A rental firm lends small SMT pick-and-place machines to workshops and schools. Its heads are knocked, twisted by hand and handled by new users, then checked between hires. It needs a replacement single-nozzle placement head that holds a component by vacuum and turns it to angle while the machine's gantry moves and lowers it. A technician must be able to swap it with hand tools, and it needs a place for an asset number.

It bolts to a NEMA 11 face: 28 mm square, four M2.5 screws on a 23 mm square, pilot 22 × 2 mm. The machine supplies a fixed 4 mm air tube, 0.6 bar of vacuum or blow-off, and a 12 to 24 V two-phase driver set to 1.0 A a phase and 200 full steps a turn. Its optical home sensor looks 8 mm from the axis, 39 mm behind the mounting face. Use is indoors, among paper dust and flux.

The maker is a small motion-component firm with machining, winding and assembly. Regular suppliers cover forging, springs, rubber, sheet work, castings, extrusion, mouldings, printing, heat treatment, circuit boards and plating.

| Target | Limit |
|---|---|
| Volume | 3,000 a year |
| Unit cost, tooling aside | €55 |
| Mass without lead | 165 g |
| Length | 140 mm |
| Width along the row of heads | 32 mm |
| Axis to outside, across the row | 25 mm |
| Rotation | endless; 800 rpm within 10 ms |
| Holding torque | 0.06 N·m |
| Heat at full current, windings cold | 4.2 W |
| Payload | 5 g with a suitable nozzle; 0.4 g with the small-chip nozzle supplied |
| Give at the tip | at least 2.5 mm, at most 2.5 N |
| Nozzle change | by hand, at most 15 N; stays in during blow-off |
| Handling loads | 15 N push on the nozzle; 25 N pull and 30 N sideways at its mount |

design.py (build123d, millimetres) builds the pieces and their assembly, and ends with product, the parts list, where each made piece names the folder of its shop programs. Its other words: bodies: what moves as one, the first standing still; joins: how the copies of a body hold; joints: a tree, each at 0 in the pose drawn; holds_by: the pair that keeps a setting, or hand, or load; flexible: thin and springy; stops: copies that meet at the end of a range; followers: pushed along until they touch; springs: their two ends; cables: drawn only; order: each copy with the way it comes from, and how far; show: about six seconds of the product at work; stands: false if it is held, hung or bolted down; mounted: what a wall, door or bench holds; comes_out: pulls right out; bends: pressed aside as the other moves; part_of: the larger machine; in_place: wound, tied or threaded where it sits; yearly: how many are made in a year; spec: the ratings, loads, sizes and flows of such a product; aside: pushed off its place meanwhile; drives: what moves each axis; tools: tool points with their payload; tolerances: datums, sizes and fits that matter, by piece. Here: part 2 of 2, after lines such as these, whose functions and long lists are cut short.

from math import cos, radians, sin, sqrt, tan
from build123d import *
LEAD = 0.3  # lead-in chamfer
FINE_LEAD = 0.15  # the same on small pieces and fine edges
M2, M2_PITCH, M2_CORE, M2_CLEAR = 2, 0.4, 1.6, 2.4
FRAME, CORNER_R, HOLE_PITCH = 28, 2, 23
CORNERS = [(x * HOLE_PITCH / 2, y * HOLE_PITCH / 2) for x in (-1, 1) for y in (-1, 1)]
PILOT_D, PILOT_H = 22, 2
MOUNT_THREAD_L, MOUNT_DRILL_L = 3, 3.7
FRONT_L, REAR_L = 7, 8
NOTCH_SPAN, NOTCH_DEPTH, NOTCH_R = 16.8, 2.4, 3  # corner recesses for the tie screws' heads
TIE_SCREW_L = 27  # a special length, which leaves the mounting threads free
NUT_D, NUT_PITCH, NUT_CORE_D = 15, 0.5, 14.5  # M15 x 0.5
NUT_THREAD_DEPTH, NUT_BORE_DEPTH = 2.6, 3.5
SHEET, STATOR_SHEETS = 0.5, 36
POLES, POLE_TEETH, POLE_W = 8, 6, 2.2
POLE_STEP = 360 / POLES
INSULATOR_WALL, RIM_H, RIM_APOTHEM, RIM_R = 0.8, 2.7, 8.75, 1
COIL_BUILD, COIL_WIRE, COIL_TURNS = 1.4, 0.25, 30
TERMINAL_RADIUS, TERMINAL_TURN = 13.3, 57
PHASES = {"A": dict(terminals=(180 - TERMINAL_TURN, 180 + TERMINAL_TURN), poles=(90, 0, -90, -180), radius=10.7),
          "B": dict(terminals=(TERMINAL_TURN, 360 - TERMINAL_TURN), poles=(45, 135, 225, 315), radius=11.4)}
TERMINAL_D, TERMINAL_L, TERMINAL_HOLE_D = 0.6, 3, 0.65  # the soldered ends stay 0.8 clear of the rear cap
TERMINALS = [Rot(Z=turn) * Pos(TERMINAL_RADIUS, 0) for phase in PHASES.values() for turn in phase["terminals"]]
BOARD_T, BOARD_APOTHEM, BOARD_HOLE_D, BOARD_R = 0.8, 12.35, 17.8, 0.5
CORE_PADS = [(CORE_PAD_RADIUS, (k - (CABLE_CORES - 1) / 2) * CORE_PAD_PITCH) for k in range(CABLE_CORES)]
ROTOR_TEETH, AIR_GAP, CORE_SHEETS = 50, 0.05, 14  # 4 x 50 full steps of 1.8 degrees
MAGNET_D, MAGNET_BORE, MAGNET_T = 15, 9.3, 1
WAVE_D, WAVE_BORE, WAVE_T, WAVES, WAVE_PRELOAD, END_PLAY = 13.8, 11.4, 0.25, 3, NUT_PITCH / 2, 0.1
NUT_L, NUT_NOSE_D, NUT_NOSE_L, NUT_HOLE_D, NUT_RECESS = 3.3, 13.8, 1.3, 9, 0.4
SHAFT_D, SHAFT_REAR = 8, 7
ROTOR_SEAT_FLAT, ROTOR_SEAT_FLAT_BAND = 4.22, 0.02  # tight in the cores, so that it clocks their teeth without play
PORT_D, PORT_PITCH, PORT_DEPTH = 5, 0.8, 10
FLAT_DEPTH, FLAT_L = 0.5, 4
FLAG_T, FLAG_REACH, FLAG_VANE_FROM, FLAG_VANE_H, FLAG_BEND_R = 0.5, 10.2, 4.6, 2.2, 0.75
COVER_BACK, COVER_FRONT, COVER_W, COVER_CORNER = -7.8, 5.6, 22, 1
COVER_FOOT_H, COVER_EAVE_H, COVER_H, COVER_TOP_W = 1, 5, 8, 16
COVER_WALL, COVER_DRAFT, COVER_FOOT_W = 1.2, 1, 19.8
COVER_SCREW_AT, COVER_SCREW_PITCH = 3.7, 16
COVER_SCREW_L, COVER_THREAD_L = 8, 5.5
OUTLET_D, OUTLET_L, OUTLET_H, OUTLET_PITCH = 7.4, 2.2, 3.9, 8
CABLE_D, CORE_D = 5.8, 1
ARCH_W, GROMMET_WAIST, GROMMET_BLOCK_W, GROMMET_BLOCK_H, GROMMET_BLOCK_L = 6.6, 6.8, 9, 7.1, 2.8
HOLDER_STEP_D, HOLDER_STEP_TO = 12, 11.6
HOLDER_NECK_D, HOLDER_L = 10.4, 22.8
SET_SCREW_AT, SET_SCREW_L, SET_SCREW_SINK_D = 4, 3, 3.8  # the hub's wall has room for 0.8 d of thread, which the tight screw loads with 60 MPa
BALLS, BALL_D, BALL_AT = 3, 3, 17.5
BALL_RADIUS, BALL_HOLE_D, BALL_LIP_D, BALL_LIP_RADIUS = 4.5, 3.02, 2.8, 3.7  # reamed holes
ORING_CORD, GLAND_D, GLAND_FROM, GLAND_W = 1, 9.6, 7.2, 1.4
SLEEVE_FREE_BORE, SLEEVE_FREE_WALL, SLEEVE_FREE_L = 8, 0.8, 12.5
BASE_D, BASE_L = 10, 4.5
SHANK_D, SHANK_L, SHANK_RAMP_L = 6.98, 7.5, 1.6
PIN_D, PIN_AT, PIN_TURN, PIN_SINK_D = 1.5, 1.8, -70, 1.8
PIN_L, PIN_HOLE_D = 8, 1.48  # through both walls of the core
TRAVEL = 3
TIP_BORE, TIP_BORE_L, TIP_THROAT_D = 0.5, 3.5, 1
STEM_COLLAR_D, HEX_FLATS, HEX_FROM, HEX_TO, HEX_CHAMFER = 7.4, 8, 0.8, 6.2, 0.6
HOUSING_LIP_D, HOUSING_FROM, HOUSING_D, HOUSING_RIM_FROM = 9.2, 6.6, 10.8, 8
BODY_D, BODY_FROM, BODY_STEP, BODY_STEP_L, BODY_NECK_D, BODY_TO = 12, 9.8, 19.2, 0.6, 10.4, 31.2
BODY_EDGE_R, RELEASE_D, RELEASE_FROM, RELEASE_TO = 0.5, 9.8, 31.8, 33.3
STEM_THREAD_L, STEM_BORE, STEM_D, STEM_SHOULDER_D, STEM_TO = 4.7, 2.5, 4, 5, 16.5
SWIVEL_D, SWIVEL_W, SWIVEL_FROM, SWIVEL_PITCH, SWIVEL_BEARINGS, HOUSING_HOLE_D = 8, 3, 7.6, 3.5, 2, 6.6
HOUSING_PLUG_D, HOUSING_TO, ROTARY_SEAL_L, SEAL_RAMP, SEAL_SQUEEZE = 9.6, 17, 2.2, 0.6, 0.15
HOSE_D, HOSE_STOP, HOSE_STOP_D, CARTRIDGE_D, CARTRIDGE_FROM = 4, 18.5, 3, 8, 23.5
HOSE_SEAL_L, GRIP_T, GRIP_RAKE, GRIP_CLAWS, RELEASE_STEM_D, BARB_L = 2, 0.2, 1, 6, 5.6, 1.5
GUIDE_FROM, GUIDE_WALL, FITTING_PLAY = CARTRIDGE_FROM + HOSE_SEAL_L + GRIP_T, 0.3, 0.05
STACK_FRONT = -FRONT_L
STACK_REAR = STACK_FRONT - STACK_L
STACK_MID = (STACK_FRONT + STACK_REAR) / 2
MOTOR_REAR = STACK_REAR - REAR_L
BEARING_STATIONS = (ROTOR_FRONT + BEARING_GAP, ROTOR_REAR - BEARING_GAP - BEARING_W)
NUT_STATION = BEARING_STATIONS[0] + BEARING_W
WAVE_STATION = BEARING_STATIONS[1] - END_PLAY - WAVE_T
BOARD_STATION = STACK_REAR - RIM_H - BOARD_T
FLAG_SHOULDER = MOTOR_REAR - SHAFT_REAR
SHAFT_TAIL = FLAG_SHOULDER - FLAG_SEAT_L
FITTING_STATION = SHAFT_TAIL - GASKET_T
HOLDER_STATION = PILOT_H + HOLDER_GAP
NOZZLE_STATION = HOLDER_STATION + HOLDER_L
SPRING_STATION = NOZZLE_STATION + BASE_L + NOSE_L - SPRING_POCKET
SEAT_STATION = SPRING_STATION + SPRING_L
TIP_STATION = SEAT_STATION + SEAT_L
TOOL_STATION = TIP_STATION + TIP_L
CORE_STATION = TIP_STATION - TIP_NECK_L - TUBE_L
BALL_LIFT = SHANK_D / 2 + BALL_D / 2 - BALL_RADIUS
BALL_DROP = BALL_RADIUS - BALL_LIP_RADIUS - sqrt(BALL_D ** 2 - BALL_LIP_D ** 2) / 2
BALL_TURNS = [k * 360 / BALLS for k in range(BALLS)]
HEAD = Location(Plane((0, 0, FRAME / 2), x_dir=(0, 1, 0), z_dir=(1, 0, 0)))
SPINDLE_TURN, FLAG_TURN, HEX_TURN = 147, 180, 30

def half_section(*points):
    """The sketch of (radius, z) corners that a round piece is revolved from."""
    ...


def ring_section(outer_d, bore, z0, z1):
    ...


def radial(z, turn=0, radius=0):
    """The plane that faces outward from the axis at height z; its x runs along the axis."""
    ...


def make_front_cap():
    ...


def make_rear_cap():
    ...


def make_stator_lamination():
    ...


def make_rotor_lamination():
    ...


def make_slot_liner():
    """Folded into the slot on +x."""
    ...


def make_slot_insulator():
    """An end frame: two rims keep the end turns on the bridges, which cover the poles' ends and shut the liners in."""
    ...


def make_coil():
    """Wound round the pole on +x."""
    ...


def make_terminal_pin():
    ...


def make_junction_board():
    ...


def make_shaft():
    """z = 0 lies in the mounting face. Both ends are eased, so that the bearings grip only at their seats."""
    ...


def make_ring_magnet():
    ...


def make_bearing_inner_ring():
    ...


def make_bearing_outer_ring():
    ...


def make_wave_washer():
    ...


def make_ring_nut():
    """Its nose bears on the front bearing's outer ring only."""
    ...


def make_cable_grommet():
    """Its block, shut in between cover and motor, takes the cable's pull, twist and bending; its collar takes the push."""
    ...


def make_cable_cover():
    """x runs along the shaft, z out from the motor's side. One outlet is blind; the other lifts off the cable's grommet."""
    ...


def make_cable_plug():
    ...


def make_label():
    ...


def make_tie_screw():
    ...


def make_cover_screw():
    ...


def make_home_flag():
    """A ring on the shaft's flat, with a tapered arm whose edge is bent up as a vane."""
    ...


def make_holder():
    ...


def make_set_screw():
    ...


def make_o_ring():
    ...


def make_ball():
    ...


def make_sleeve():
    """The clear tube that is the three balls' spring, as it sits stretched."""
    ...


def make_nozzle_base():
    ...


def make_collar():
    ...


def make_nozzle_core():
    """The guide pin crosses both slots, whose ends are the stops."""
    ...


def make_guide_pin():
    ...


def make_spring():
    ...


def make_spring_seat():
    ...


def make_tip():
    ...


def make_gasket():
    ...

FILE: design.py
def make_fitting_stem():
    flat, corner = HEX_FLATS / 2 - FINE_LEAD, HEX_FLATS / 2 + HEX_CHAMFER / tan(radians(30))
    with BuildPart() as stem:
        with BuildSketch(Plane.XY.offset(HEX_FROM)):
            RegularPolygon(HEX_FLATS / 2, 6, major_radius=False)
        extrude(amount=HEX_TO - HEX_FROM)
        revolve(half_section((0, HEX_FROM), (flat, HEX_FROM), (corner, HEX_FROM + HEX_CHAMFER), (corner, HEX_TO - HEX_CHAMFER), (flat, HEX_TO), (0, HEX_TO)), Axis.Z, mode=Mode.INTERSECT)
        revolve(half_section(
            (0, -STEM_THREAD_L), (PORT_D / 2 - LEAD, -STEM_THREAD_L), (PORT_D / 2, LEAD - STEM_THREAD_L), (PORT_D / 2, 0), (STEM_COLLAR_D / 2, 0), (STEM_COLLAR_D / 2, HEX_FROM),
            (STEM_SHOULDER_D / 2, HEX_FROM), (STEM_SHOULDER_D / 2, SWIVEL_FROM), (STEM_D / 2, SWIVEL_FROM), (STEM_D / 2, STEM_TO), (0, STEM_TO)), Axis.Z)
        Hole(STEM_BORE / 2)
    return stem.part


def make_fitting_housing():
    with BuildPart() as housing:
        revolve(half_section(
            (HOUSING_HOLE_D / 2, HOUSING_FROM), (HOUSING_LIP_D / 2, HOUSING_FROM), (HOUSING_LIP_D / 2, HOUSING_RIM_FROM), (HOUSING_D / 2 - LEAD, HOUSING_RIM_FROM),
            (HOUSING_D / 2, HOUSING_RIM_FROM + LEAD), (HOUSING_D / 2, BODY_FROM), (HOUSING_PLUG_D / 2, BODY_FROM), (HOUSING_PLUG_D / 2, HOUSING_TO),
            (SWIVEL_D / 2, HOUSING_TO), (SWIVEL_D / 2, SWIVEL_FROM), (HOUSING_HOLE_D / 2, SWIVEL_FROM)), Axis.Z)
        fillet(housing.faces().sort_by(Axis.Z)[0].outer_wire().edges(), HEX_CHAMFER)
    return housing.part


def make_fitting_bearing():
    with BuildPart() as bearing:
        revolve(ring_section(SWIVEL_D, STEM_D + FITTING_PLAY, 0, SWIVEL_W), Axis.Z)
        chamfer(bearing.edges().filter_by(GeomType.CIRCLE), FINE_LEAD)
    return bearing.part


def make_fitting_rotary_seal():
    rim, lip = SWIVEL_D / 2 + SEAL_SQUEEZE, STEM_D / 2 - SEAL_SQUEEZE
    with BuildPart() as seal:
        revolve(half_section((STEM_SHOULDER_D / 2, 0), (rim, 0), (rim, ROTARY_SEAL_L), (STEM_SHOULDER_D / 2, ROTARY_SEAL_L), (lip, ROTARY_SEAL_L - SEAL_RAMP), (lip, SEAL_RAMP)), Axis.Z)
    return seal.part


def make_fitting_body():
    hose = HOSE_D / 2 + FITTING_PLAY
    with BuildPart() as body:
        revolve(half_section((0, BODY_FROM), (BODY_D / 2, BODY_FROM), (BODY_D / 2, BODY_STEP), (BODY_NECK_D / 2, BODY_STEP + BODY_STEP_L), (BODY_NECK_D / 2, BODY_TO), (0, BODY_TO)), Axis.Z)
        fillet(body.edges().filter_by(GeomType.CIRCLE), BODY_EDGE_R)
        revolve(half_section(
            (0, BODY_FROM), (HOUSING_PLUG_D / 2, BODY_FROM), (HOUSING_PLUG_D / 2, HOUSING_TO), (HOSE_STOP_D / 2, HOUSING_TO), (HOSE_STOP_D / 2, HOSE_STOP), (hose, HOSE_STOP),
            (hose, CARTRIDGE_FROM), (CARTRIDGE_D / 2, CARTRIDGE_FROM), (CARTRIDGE_D / 2, BODY_TO), (0, BODY_TO)), Axis.Z, mode=Mode.SUBTRACT)
    return body.part


def make_fitting_tube_seal():
    rim, lip, top = CARTRIDGE_D / 2 + SEAL_SQUEEZE, HOSE_D / 2 - SEAL_SQUEEZE, HOSE_SEAL_L + SEAL_SQUEEZE
    with BuildPart() as seal:
        revolve(half_section((lip, -SEAL_SQUEEZE), (rim, -SEAL_SQUEEZE), (rim, top), (HOUSING_HOLE_D / 2, top), (lip, LEAD)), Axis.Z)
    return seal.part


def make_fitting_grip_ring():
    knee = HOUSING_HOLE_D / 2
    with BuildPart() as ring:
        revolve(half_section((HOSE_D / 2, -GRIP_RAKE), (knee, 0), (CARTRIDGE_D / 2, 0), (CARTRIDGE_D / 2, GRIP_T), (knee, GRIP_T), (HOSE_D / 2, GRIP_T - GRIP_RAKE)), Axis.Z)
        with PolarLocations(0, GRIP_CLAWS // 2):
            Box(2 * knee, GRIP_T, 4 * GRIP_RAKE, mode=Mode.SUBTRACT)
    return ring.part


def make_fitting_guide():
    with BuildPart() as guide:
        revolve(ring_section(CARTRIDGE_D, CARTRIDGE_D - 2 * GUIDE_WALL, GUIDE_FROM, BODY_TO), Axis.Z)
        revolve(ring_section(CARTRIDGE_D, RELEASE_STEM_D + 2 * FITTING_PLAY, GUIDE_FROM + BARB_L, GUIDE_FROM + BARB_L + GUIDE_WALL), Axis.Z)
    return guide.part


def make_fitting_release_ring():
    hose, stem = HOSE_D / 2 + FITTING_PLAY, RELEASE_STEM_D / 2
    with BuildPart() as ring:
        revolve(half_section(
            (hose, GUIDE_FROM), (stem - LEAD, GUIDE_FROM), (stem + LEAD, GUIDE_FROM + BARB_L), (stem, GUIDE_FROM + BARB_L), (stem, RELEASE_FROM),
            (RELEASE_D / 2, RELEASE_FROM), (RELEASE_D / 2, RELEASE_TO), (hose + LEAD, RELEASE_TO), (hose, RELEASE_TO - LEAD)), Axis.Z)
        fillet(ring.edges().filter_by(GeomType.CIRCLE).group_by(SortBy.RADIUS)[-1], LEAD)
    return ring.part


# ---------------------------------------------------------------- places
def forward(station, turn=0):
    """On the shaft's axis, with the piece's z toward the tip."""
    return HEAD * Pos(0, 0, station) * Rot(Z=turn)


def rearward(station, turn=0):
    return forward(station, turn) * Rot(X=180)


def outward(station, turn, radius):
    return HEAD * Location(radial(station, turn, radius))


def point(station, side=0, up=0):
    return [station, side, FRAME / 2 + up]


def spoke(turn):
    return [0, cos(radians(turn)), sin(radians(turn))]


def at_ball(turn, radius):
    return list(outward(HOLDER_STATION + BALL_AT, SPINDLE_TURN + turn, radius).position)


def wire_at(station, turn, radius, way):
    """A point of the winding wire, which runs at that angle to the spoke."""
    return ["frame", list(outward(station, turn, radius).position), spoke(turn + way)]


def winding_wires(terminals, poles, radius):
    """One phase's wire outside its coils: three links over the front end turns, and a lead to each terminal at the rear."""
    front, rear, aside = STACK_FRONT + INSULATOR_WALL + COIL_BUILD, STACK_REAR - INSULATOR_WALL - COIL_BUILD, POLE_STEP / 10
    lift, runs = (RIM_H - INSULATOR_WALL - COIL_BUILD) / 2, []
    for start, end in zip(poles, poles[1:]):
        way = 1 if end > start else -1
        runs.append([wire_at(station, turn, radius, 90 * way) for station, turn in (
            (front, start + way * aside), (front + lift, start + 4 * way * aside), (front + lift, end - 4 * way * aside), (front, end - way * aside))])
    for pole, terminal in zip((poles[0], poles[-1]), terminals):
        way = 1 if terminal > pole % 360 else -1
        runs.append([wire_at(rear, pole - way * aside, radius, 90 * way), wire_at(rear - lift, terminal - 2 * way * aside, radius, 90 * way),
                     wire_at(rear - lift, terminal, TERMINAL_RADIUS - TERMINAL_D / 2, 0)])
    return runs


def copies(piece, count):
    return [f"{piece}-{k + 1}" for k in range(count)]


def piled(sheets, way):
    return [{"put": sheets[:1]}, *({"put": [sheet], "from": way, "travel": 5} for sheet in sheets[1:])]


NOZZLE_TURN = SPINDLE_TURN + PIN_TURN
COVER_PLACE = outward(STACK_REAR, 0, FRAME / 2)
FITTING_PLACE = rearward(FITTING_STATION)
# Both rotor cores are piled from the magnet outward, with their pegs facing away from it.
ROTOR_PLACES = [facing(STACK_MID, SPINDLE_TURN) * Pos(Z=MAGNET_T / 2 + k * SHEET) for facing in (rearward, forward) for k in range(CORE_SHEETS)]
PLUG_AT, PLUG_WAY = point(5, FRAME / 2 + OUTLET_H, -OUTLET_PITCH / 2), [1, 0, 0]

if __name__ == "__main__":
    stator_lamination, rotor_lamination, insulator, coil = make_stator_lamination(), make_rotor_lamination(), make_slot_insulator(), make_coil()
    liner, terminal_pin, inner_ring, outer_ring = make_slot_liner(), make_terminal_pin(), make_bearing_inner_ring(), make_bearing_outer_ring()
    tie_screw, cover_screw, ball, fitting_bearing = make_tie_screw(), make_cover_screw(), make_ball(), make_fitting_bearing()
    assembly = Compound(children=[
        forward(STACK_FRONT) * make_front_cap(),  # Front cap-1
        *[forward(STACK_REAR + k * SHEET) * stator_lamination for k in range(STATOR_SHEETS)],  # Stator lamination
        *[forward(STACK_MID, (k + 0.5) * POLE_STEP) * liner for k in range(POLES)],  # Slot liner
        forward(STACK_FRONT) * insulator,  # Slot insulator-1
        rearward(STACK_REAR) * insulator,  # Slot insulator-2
        *[rearward(STACK_REAR - INSULATOR_WALL) * place * terminal_pin for place in TERMINALS],  # Terminal pin
        *[forward(STACK_MID, k * POLE_STEP) * coil for k in range(POLES)],  # Coil
        forward(BOARD_STATION) * make_junction_board(),  # Junction board-1
        rearward(STACK_REAR) * make_rear_cap(),  # Rear cap-1
        *[rearward(MOTOR_REAR + NOTCH_DEPTH) * corner * tie_screw for corner in GridLocations(HOLE_PITCH, HOLE_PITCH, 2, 2)],  # Tie screw
        forward(0, SPINDLE_TURN) * make_shaft(),  # Shaft-1
        *[place * rotor_lamination for place in ROTOR_PLACES],  # Rotor lamination
        forward(STACK_MID - MAGNET_T / 2) * make_ring_magnet(),  # Ring magnet-1
        *[forward(station) * inner_ring for station in BEARING_STATIONS],  # Bearing inner ring
        *[forward(station) * outer_ring for station in BEARING_STATIONS],  # Bearing outer ring
        forward(WAVE_STATION) * make_wave_washer(),  # Wave washer-1
        forward(NUT_STATION) * make_ring_nut(),  # Ring nut-1
        COVER_PLACE * Pos(Y=OUTLET_PITCH / 2) * make_cable_grommet(),  # Cable grommet-1
        COVER_PLACE * make_cable_cover(),  # Cable cover-1
        *[COVER_PLACE * Pos(-COVER_SCREW_AT, side * COVER_SCREW_PITCH / 2, COVER_EAVE_H) * cover_screw for side in (-1, 1)],  # Cover screw
        Location(Plane(PLUG_AT, x_dir=(0, 0, 1), z_dir=PLUG_WAY)) * make_cable_plug(),  # Cable plug-1
        outward(STACK_MID, 90, FRAME / 2) * make_label(),  # Label-1
        forward(FLAG_SHOULDER - FLAG_T, FLAG_TURN) * make_home_flag(),  # Home flag-1
        rearward(SHAFT_TAIL) * make_gasket(),  # Gasket-1
        rearward(FITTING_STATION, HEX_TURN) * make_fitting_stem(),  # Fitting stem-1
        FITTING_PLACE * make_fitting_housing(),  # Fitting housing-1
        *[FITTING_PLACE * Pos(Z=SWIVEL_FROM + k * SWIVEL_PITCH) * fitting_bearing for k in range(SWIVEL_BEARINGS)],  # Fitting bearing
        FITTING_PLACE * Pos(Z=SWIVEL_FROM + SWIVEL_BEARINGS * SWIVEL_PITCH) * make_fitting_rotary_seal(),  # Fitting rotary seal-1
        FITTING_PLACE * make_fitting_body(),  # Fitting body-1
        FITTING_PLACE * Pos(Z=CARTRIDGE_FROM) * make_fitting_tube_seal(),  # Fitting tube seal-1
        FITTING_PLACE * Pos(Z=CARTRIDGE_FROM + HOSE_SEAL_L) * make_fitting_grip_ring(),  # Fitting grip ring-1
        FITTING_PLACE * make_fitting_guide(),  # Fitting guide-1
        FITTING_PLACE * make_fitting_release_ring(),  # Fitting release ring-1
        forward(HOLDER_STATION, SPINDLE_TURN) * make_holder(),  # Holder-1
        forward(HOLDER_STATION + GLAND_FROM + GLAND_W / 2) * make_o_ring(),  # O-ring-1
        outward(HOLDER_STATION + SET_SCREW_AT, SPINDLE_TURN, SHAFT_D / 2 - FLAT_DEPTH + SET_SCREW_L) * make_set_screw(),  # Set screw-1
        *[outward(HOLDER_STATION + BALL_AT, SPINDLE_TURN + turn, BALL_RADIUS) * ball for turn in BALL_TURNS],  # Ball
        forward(HOLDER_STATION + HOLDER_STEP_TO, SPINDLE_TURN) * make_sleeve(),  # Sleeve-1
        forward(NOZZLE_STATION, NOZZLE_TURN) * make_nozzle_base(),  # Nozzle base-1
        forward(NOZZLE_STATION + BASE_L, NOZZLE_TURN) * make_collar(),  # Collar-1
        outward(NOZZLE_STATION + PIN_AT, NOZZLE_TURN, -PIN_L / 2) * make_guide_pin(),  # Guide pin-1
        forward(CORE_STATION, NOZZLE_TURN) * make_nozzle_core(),  # Nozzle core-1
        forward(SPRING_STATION) * make_spring(),  # Spring-1
        forward(SEAT_STATION) * make_spring_seat(),  # Spring seat-1
        forward(TIP_STATION) * make_tip(),  # Tip-1
    ])

FRONT, REAR, SIDE, UP = [1, 0, 0], [-1, 0, 0], [0, 1, 0], [0, 0, 1]
STATOR, ROTOR, COILS, CATCH_BALLS = copies("Stator lamination", STATOR_SHEETS), copies("Rotor lamination", 2 * CORE_SHEETS), copies("Coil", POLES), copies("Ball", BALLS)
REAR_CORE, FRONT_CORE, TERMINAL_PINS = ROTOR[:CORE_SHEETS], ROTOR[CORE_SHEETS:], copies("Terminal pin", len(TERMINALS))
SWIVEL = ["Fitting housing-1", *copies("Fitting bearing", SWIVEL_BEARINGS), "Fitting rotary seal-1", "Fitting body-1", "Fitting tube seal-1",
          "Fitting grip ring-1", "Fitting guide-1", "Fitting release ring-1"]
FITTING = "high-speed rotary push-in fitting KXH04-M5, 1500 rpm"
BEARING = "ball bearing MR148ZZ 8x14x4, clearance MC5"
ELECTRICAL_STEEL = "electrical steel M400-50A"  # insulated C5 on both sides
BLACK_PAINT, GREEN = "#14171a paint", "#0f9a30 plastic"
JACKET_END = STACK_REAR + COVER_FRONT - COVER_WALL - GROMMET_BLOCK_L
CORE_LAY = {"blue": (1, -1), "green": (-1, -1), "black": (-1, 1), "red": (1, 1)}  # in the order of the board's pads: B-, A-, A+, B+

product = {
    "name": "BT128 SMT pick-and-place head",
    "yearly": 3000,
    "part_of": "SMT pick-and-place machine",
    "stands": False,
    "mounted": ["Front cap-1", "Cable plug-1"],
    "pieces": {
        "Front cap": {"folder": "front_cap", "material": "aluminium A380", "finish": BLACK_PAINT,
                      "threads": [{"male": False, "d": NUT_D, "pitch": NUT_PITCH, "from": [0, 0, FRONT_L + PILOT_H], "to": [0, 0, FRONT_L + PILOT_H - NUT_THREAD_DEPTH]},
                                  *[{"male": False, "d": M2, "pitch": M2_PITCH, "from": [x, y, 0], "to": [x, y, FRONT_L - MOUNT_THREAD_L]} for x, y in CORNERS]]},
        "Rear cap": {"folder": "rear_cap", "material": "aluminium A380", "finish": BLACK_PAINT},
        "Stator lamination": {"folder": "stator_lamination", "material": ELECTRICAL_STEEL, "finish": "#24272b paint"},
        "Rotor lamination": {"folder": "rotor_lamination", "material": ELECTRICAL_STEEL, "finish": "steel"},
        "Slot liner": {"folder": "slot_liner", "material": "PET", "finish": "white plastic"},  # class B
        "Slot insulator": {"folder": "slot_insulator", "material": "PA6-GF30", "finish": "white plastic"},  # class B
        "Coil": {"bought": f"enamelled copper winding wire {COIL_WIRE}, class B, {COIL_TURNS} turns", "material": "copper", "finish": "copper", "grams": 0.64},
        "Terminal pin": {"bought": f"bobbin terminal pin {TERMINAL_D}x{TERMINAL_L}, tinned brass, 3 A", "material": "brass", "finish": "nickel", "grams": 0.007},
        "Junction board": {"folder": "junction_board", "material": "FR4", "finish": "green"},
        "Tie screw": {"folder": "tie_screw", "material": "cold-heading steel C10C", "finish": "blackened steel",
                      "threads": [{"male": True, "d": M2, "pitch": M2_PITCH, "from": [0, 0, -2 * M2_PITCH], "to": [0, 0, -TIE_SCREW_L]}]},
        "Shaft": {"folder": "shaft", "material": "stainless steel 303", "finish": "stainless steel"},
        "Ring magnet": {"bought": f"NdFeB ring magnet {MAGNET_D}x{MAGNET_BORE}x{MAGNET_T}, N38SH, axial", "finish": "nickel", "grams": 0.8},
        "Bearing inner ring": {"bought": BEARING, "finish": "steel", "grams": 0.7},
        "Bearing outer ring": {"bought": BEARING, "finish": "steel", "grams": 1.4},
        "Wave washer": {"bought": f"wave washer {WAVE_BORE}x{WAVE_D}x{WAVE_T}", "material": "spring steel", "finish": "blackened steel", "flexible": True, "grams": 0.09},
        "Ring nut": {"folder": "ring_nut", "material": "free-cutting steel 11SMnPb30", "finish": "blackened steel",
                     "threads": [{"male": True, "d": NUT_D, "pitch": NUT_PITCH, "from": [0, 0, NUT_L], "to": [0, 0, NUT_NOSE_L]}]},
        "Cable cover": {"folder": "cable_cover", "material": "PA6", "finish": "#1c1f24 plastic"},
        "Cable grommet": {"folder": "cable_grommet", "material": "TPE", "finish": "black rubber"},
        "Cover screw": {"bought": f"ISO7045 M2x{COVER_SCREW_L}", "finish": "blackened steel"},
        "Cable plug": {"bought": "moulded cable plug, 4 poles, keyed, 2 A", "finish": "black rubber", "grams": 0.5},
        "Label": {"folder": "label", "material": "PET", "finish": "white plastic"},
        "Home flag": {"folder": "home_flag", "material": "stainless steel 420", "finish": "stainless steel"},
        "Gasket": {"bought": "sealing washer M5", "material": "rubber NBR", "finish": "steel", "grams": 0.1},
        "Fitting stem": {"bought": FITTING, "material": "brass", "finish": "nickel", "grams": 3.5,
                         "threads": [{"male": True, "d": PORT_D, "pitch": PORT_PITCH, "from": [0, 0, 0], "to": [0, 0, -STEM_THREAD_L]}]},
        "Fitting housing": {"bought": FITTING, "material": "brass", "finish": "nickel", "grams": 2.2},
        "Fitting bearing": {"bought": FITTING, "finish": "steel", "grams": 0.6},
        "Fitting rotary seal": {"bought": FITTING, "material": "rubber NBR", "finish": "black rubber", "grams": 0.1},
        "Fitting body": {"bought": FITTING, "material": "PBT", "finish": "#d6d7cd plastic", "grams": 1.5},
        "Fitting tube seal": {"bought": FITTING, "material": "rubber NBR", "finish": "black rubber", "grams": 0.1},
        "Fitting grip ring": {"bought": FITTING, "finish": "stainless steel", "grams": 0.06},
        "Fitting guide": {"bought": FITTING, "finish": "stainless steel", "grams": 0.4},
        "Fitting release ring": {"bought": FITTING, "material": "acetal (POM)", "finish": "#3c78dc plastic", "grams": 0.25},
        "Holder": {"folder": "holder", "material": "free-cutting steel 11SMnPb30", "finish": "blackened steel"},
        "O-ring": {"bought": f"ORING {SHAFT_D}x{ORING_CORD}", "material": "rubber NBR"},
        "Set screw": {"bought": f"ISO4026 M3x{SET_SCREW_L}", "finish": "blackened steel"},
        "Ball": {"bought": f"BALL {BALL_D}", "finish": "chrome"},
        "Sleeve": {"bought": f"silicone tube, bore {SLEEVE_FREE_BORE}, wall {SLEEVE_FREE_WALL}, 70 Shore A, cut to {SLEEVE_FREE_L}",
                   "material": "silicone", "finish": "clear", "flexible": True, "grams": 0.3},
        "Nozzle base": {"folder": "nozzle_base", "material": "stainless steel 303", "finish": "stainless steel"},
        "Collar": {"folder": "collar", "material": "acetal (POM)", "finish": GREEN},
        "Guide pin": {"bought": f"hardened dowel pin ISO 8734 {PIN_D}x{PIN_L}", "finish": "blackened steel", "grams": 0.11},
        "Nozzle core": {"folder": "nozzle_core", "material": "stainless steel 420", "finish": "stainless steel"},
        "Spring": {"folder": "spring", "material": "spring steel", "finish": "blackened steel"},
        "Spring seat": {"folder": "spring_seat", "material": "acetal (POM)", "finish": GREEN},
        "Tip": {"folder": "tip", "material": "stainless steel 420", "finish": "blackened steel"},
    },
    "bodies": {
        "frame": ["Front cap-1"],
        "spindle": ["Shaft-1", *ROTOR, "Ring magnet-1", *copies("Bearing inner ring", 2), "Home flag-1", "Gasket-1", "Fitting stem-1",
                    "Holder-1", "O-ring-1", "Set screw-1", "Sleeve-1"],
        "swivel body": SWIVEL,
        **{ball.lower(): [ball] for ball in CATCH_BALLS},
        "nozzle": ["Nozzle base-1", "Collar-1", "Guide pin-1", "Spring-1"],
        "core": ["Nozzle core-1", "Spring seat-1", "Tip-1"],
    },
    "joins": [
        # Thread locker on the ring nut and on every screw
        ["Ring nut-1", "Front cap-1", "glue"],
        ["Set screw-1", "Holder-1", "glue"],
        *[[screw, "Front cap-1", "glue"] for screw in copies("Tie screw", 4)],
        *[[screw, "Rear cap-1", "glue"] for screw in copies("Cover screw", 2)],

        *[[*pack[:2], "press"] for pack in (STATOR, REAR_CORE, FRONT_CORE)],
        *[[sheet, "Shaft-1", "press"] for sheet in ROTOR],  # with retaining compound
        *[["Ring magnet-1", core[0], "glue"] for core in (REAR_CORE, FRONT_CORE)],
        *[[ring, "Shaft-1", "press"] for ring in copies("Bearing inner ring", 2)],
        *[[coil, insulator, "tie"] for coil in COILS for insulator in copies("Slot insulator", 2)],  # wound on and varnished
        *[[pin, "Slot insulator-2", "glue"] for pin in TERMINAL_PINS],  # with epoxy
        *[[pin, "Junction board-1", "solder"] for pin in TERMINAL_PINS],  # they hold the board down on the insulator's rims
        ["Label-1", STATOR[STATOR_SHEETS // 2], "glue"],  # it sticks to the whole stack and both caps
        ["Home flag-1", "Shaft-1", "glue"],  # on seat, flat and shoulder; it cures before the fitting goes on
        ["Sleeve-1", "Holder-1", "press"],  # stretched on
        ["Collar-1", "Nozzle base-1", "press"],
        ["Guide pin-1", "Nozzle base-1", "press"],
        ["Tip-1", "Nozzle core-1", "press"],  # with retaining compound, which also seals it
    ],
    "joints": [
        {"name": "rotation", "type": "hinge", "on": "frame", "moves": "spindle", "at": point(0), "axis": FRONT},
        {"name": "tip slide", "type": "slide", "on": "nozzle", "moves": "core", "at": point(SPRING_STATION), "axis": REAR, "range": [0, TRAVEL]},
        # The host's air tube keeps the fitting's body still while its stem turns.
        {"name": "swivel", "type": "hinge", "on": "spindle", "moves": "swivel body", "at": point(FITTING_STATION - SWIVEL_FROM - SWIVEL_W), "axis": REAR},
        # A hand can also twist the nozzle from dimple to dimple, and all three balls hold it
        {"name": "nozzle change", "type": "slide", "on": "spindle", "moves": "nozzle", "at": point(NOZZLE_STATION), "axis": FRONT, "range": [0, SHANK_L],
         "comes_out": True, "holds_by": ["Ball-1", "Nozzle base-1"]},
        *[{"name": f"{ball.lower()} lift", "type": "slide", "on": "spindle", "moves": ball.lower(), "axis": spoke(SPINDLE_TURN + turn), "range": [-BALL_DROP, BALL_LIFT],
           "at": at_ball(turn, BALL_RADIUS)} for ball, turn in zip(CATCH_BALLS, BALL_TURNS)],
    ],
    "followers": [{"joint": f"{ball.lower()} lift", "between": [ball, "Nozzle base-1"], "toward": -1} for ball in CATCH_BALLS],
    "bends": [["Sleeve-1", ball] for ball in CATCH_BALLS],
    "stops": [
        {"joint": "tip slide", "at": 0, "between": ["Nozzle core-1", "Guide pin-1"]},
        {"joint": "tip slide", "at": TRAVEL, "between": ["Nozzle core-1", "Guide pin-1"]},
        {"joint": "nozzle change", "at": 0, "between": ["Nozzle base-1", "Holder-1"]},
        *[{"joint": f"{ball.lower()} lift", "at": -BALL_DROP, "between": [ball, "Holder-1"]} for ball in CATCH_BALLS],
    ],
    "springs": [
        {"copy": "Spring-1", "from": ["nozzle", point(SPRING_STATION)], "to": ["core", point(SEAT_STATION)]},
        *[{"copy": "Sleeve-1", "from": ["spindle", at_ball(turn, -HOLDER_NECK_D / 2)], "to": [ball.lower(), at_ball(turn, BALL_RADIUS + BALL_D / 2)]}
          for ball, turn in zip(CATCH_BALLS, BALL_TURNS)],
    ],
    # Direct drive; reaching 800 rpm in 10 ms takes 0.012 N m, and detent and swivel drag 0.011 more.
    "drives": [{"joint": "rotation", "by": [STATOR[CORE_SHEETS // 2], ROTOR[CORE_SHEETS // 2]], "rated": 0.06, "peak": 0.06, "speed": 4800, "brake": False}],
    # The payload is an estimate for the head with a nozzle of 2 mm bore; the 0.5 mm tip holds 0.4 g three times over
    "tools": [{"on": "Tip-1", "at": point(TOOL_STATION), "payload_kg": 0.005}],
    # Supply: the host's 12 to 24 V DC feeds its own bipolar chopper driver, which limits each phase to 1.0 A; fuse and stop button are the host's.
    # Phase A, 2.1 V 1 A: plug, black core, board J1.3, terminal pin, coils 3, 1, 7, 5 in series, terminal pin, J1.2, green core, plug.
    # Phase B, 2.1 V 1 A: plug, red core, board J1.4, terminal pin, coils 2, 4, 6, 8 in series, terminal pin, J1.1, blue core, plug.
    # Every second coil of a phase is wound the other way. The 4.2 W leave through the mounting face.
    # The cores are 26 AWG (2 A). The head has no brake, encoder, sensor or fan, and no wire crosses a joint.
    "cables": [
        {"d": CABLE_D, "finish": "black rubber", "through": [
            ["frame", point(JACKET_END, FRAME / 2 + OUTLET_H, -OUTLET_PITCH / 2), FRONT],
            ["frame", point(STACK_REAR + COVER_FRONT + OUTLET_L, FRAME / 2 + OUTLET_H, -OUTLET_PITCH / 2), FRONT],
            ["frame", PLUG_AT, PLUG_WAY]]},
        *[{"d": CORE_D, "finish": f"{colour} plastic", "through": [
            ["frame", point(BOARD_STATION + BOARD_T, *pad), FRONT],
            ["frame", point(JACKET_END, FRAME / 2 + OUTLET_H + side * CORE_D / 2, (up * CORE_D - OUTLET_PITCH) / 2), FRONT]]}
          for pad, (colour, (side, up)) in zip(CORE_PADS, CORE_LAY.items())],
        *[{"d": COIL_WIRE, "finish": "copper", "through": run} for phase in PHASES.values() for run in winding_wires(**phase)],
    ],
    "order": [
        {"put": ["Rear cap-1"]},  # the motor is built upright on it
        {"put": ["Wave washer-1"], "from": FRONT, "travel": 15},  # it lies in the bearing seat, which centres it
        {"group": "stator", "steps": [
            {"group": "stator pack", "steps": piled(STATOR, FRONT)},  # pressed up on a mandrel, then painted and honed as one
            {"put": ["@stator pack"]},
            {"put": copies("Slot liner", POLES), "from": FRONT, "travel": 20},
            {"put": ["Slot insulator-1"], "from": FRONT, "travel": 15},
            {"put": ["Slot insulator-2"], "from": REAR, "travel": 15},
            {"put": TERMINAL_PINS, "from": REAR, "travel": 5},
            *[{"put": [coil], "in_place": "wound"} for coil in COILS],
            {"put": ["Junction board-1"], "from": REAR, "travel": 10}]},
        {"put": ["@stator"], "from": FRONT, "travel": 15},
        {"group": "rotor", "steps": [
            {"put": ["Shaft-1"]},
            {"group": "rear core", "steps": piled(REAR_CORE, REAR)},
            {"put": ["@rear core"], "from": FRONT, "travel": 45},
            {"put": ["Ring magnet-1"], "from": FRONT, "travel": 45},
            {"group": "front core", "steps": piled(FRONT_CORE, FRONT)},
            {"put": ["@front core"], "from": FRONT, "travel": 45},  # both cores are now ground, with the shaft running on its journals
            {"put": ["Bearing inner ring-1", "Bearing outer ring-1"], "from": FRONT, "travel": 25},
            {"put": ["Bearing inner ring-2", "Bearing outer ring-2"], "from": REAR, "travel": 25}]},
        {"put": ["@rotor"], "from": FRONT, "travel": 50},
        {"put": ["Front cap-1"], "from": FRONT, "travel": 30},
        {"put": copies("Tie screw", 4), "from": REAR, "travel": 40},
        {"put": ["Ring nut-1"], "from": FRONT, "travel": 20},
        {"put": ["Cable grommet-1", "Cable plug-1"], "from": SIDE, "travel": 15},  # the lead, whose cores are now soldered to the tongue
        {"put": ["Cable cover-1"], "from": SIDE, "travel": 15},
        {"put": copies("Cover screw", 2), "from": SIDE, "travel": 15},
        {"put": ["Label-1"], "from": UP, "travel": 10},
        {"put": ["Home flag-1"], "from": REAR, "travel": 10},
        {"put": ["Gasket-1"], "from": REAR, "travel": 10},
        {"put": ["Fitting stem-1", *SWIVEL], "from": REAR, "travel": 15},
        {"group": "holder", "steps": [
            {"put": ["Holder-1"]},
            {"put": ["O-ring-1"], "from": REAR, "travel": 15},
            *[{"put": [ball], "from": spoke(SPINDLE_TURN + turn), "travel": 10} for ball, turn in zip(CATCH_BALLS, BALL_TURNS)],  # greased
            {"put": ["Sleeve-1"], "from": FRONT, "travel": 15}]},
        {"put": ["@holder"], "from": FRONT, "travel": 20},
        {"put": ["Set screw-1"], "from": spoke(SPINDLE_TURN), "travel": 20},
        {"group": "nozzle", "steps": [
            {"put": ["Nozzle base-1"]},
            {"put": ["Collar-1"], "from": FRONT, "travel": 10},
            {"put": ["Spring-1"], "from": FRONT, "travel": 10},
            {"group": "plunger", "steps": [
                {"put": ["Tip-1"]},
                {"put": ["Spring seat-1"], "from": REAR, "travel": 10},
                {"put": ["Nozzle core-1"], "from": REAR, "travel": 10}]},
            {"put": ["@plunger"], "from": FRONT, "travel": 25},
            {"put": ["Guide pin-1"], "from": spoke(NOZZLE_TURN), "travel": 10}]},  # pressed through while a nest holds the plunger in
        {"put": ["@nozzle"], "from": FRONT, "travel": 15,
         "aside": {ball: [BALL_LIFT * v for v in spoke(SPINDLE_TURN + turn)] for ball, turn in zip(CATCH_BALLS, BALL_TURNS)}},
    ],
    "show": [
        {"move": {"tip slide": TRAVEL}, "seconds": 0.4},
        {"move": {"tip slide": 0}, "seconds": 0.4},
        {"move": {"rotation": 90, "swivel": 90}, "seconds": 0.8},
        {"move": {"tip slide": TRAVEL}, "seconds": 0.4},
        {"move": {"tip slide": 0}, "seconds": 0.4},
        {"move": {"rotation": 360, "swivel": 360}, "seconds": 1.6},
        {"move": {"tip slide": TRAVEL}, "seconds": 0.4},
        {"move": {"tip slide": 0}, "seconds": 0.4},
        {"move": {"nozzle change": SHANK_L}, "seconds": 0.7},
        {"move": {"nozzle change": 0}, "seconds": 0.7},
    ],

    "tolerances": {"Shaft": {"features": [{"at": [ROTOR_SEAT_FLAT, 0, STACK_MID], "place": ROTOR_SEAT_FLAT_BAND}]}},
    "spec": {
        "grams": 146,
        "size": [TOOL_STATION - FITTING_STATION + RELEASE_TO, None, FRAME],
        "volts": 24,  # the driver's supply; a phase takes 2.1 V at rest
        "watts": 4.2,
        "mates": [["Front cap-1", "NEMA 11"]],
        "flows": [{"of": "air", "bar": 0.6, "in": point(TOOL_STATION - TIP_BORE), "out": point(FITTING_STATION - HOSE_STOP), "bore": TIP_BORE}],  # 0.6 bar below the air outside, reversed to blow off
        "loads": [{"on": "Collar-1", "newtons": 15, "way": REAR}, {"on": "Holder-1", "newtons": 25, "way": FRONT},
                  {"on": "Holder-1", "newtons": 30, "way": [0, 0, -1]}, {"joint": "rotation", "newton_metres": 0.06}],
    },
}
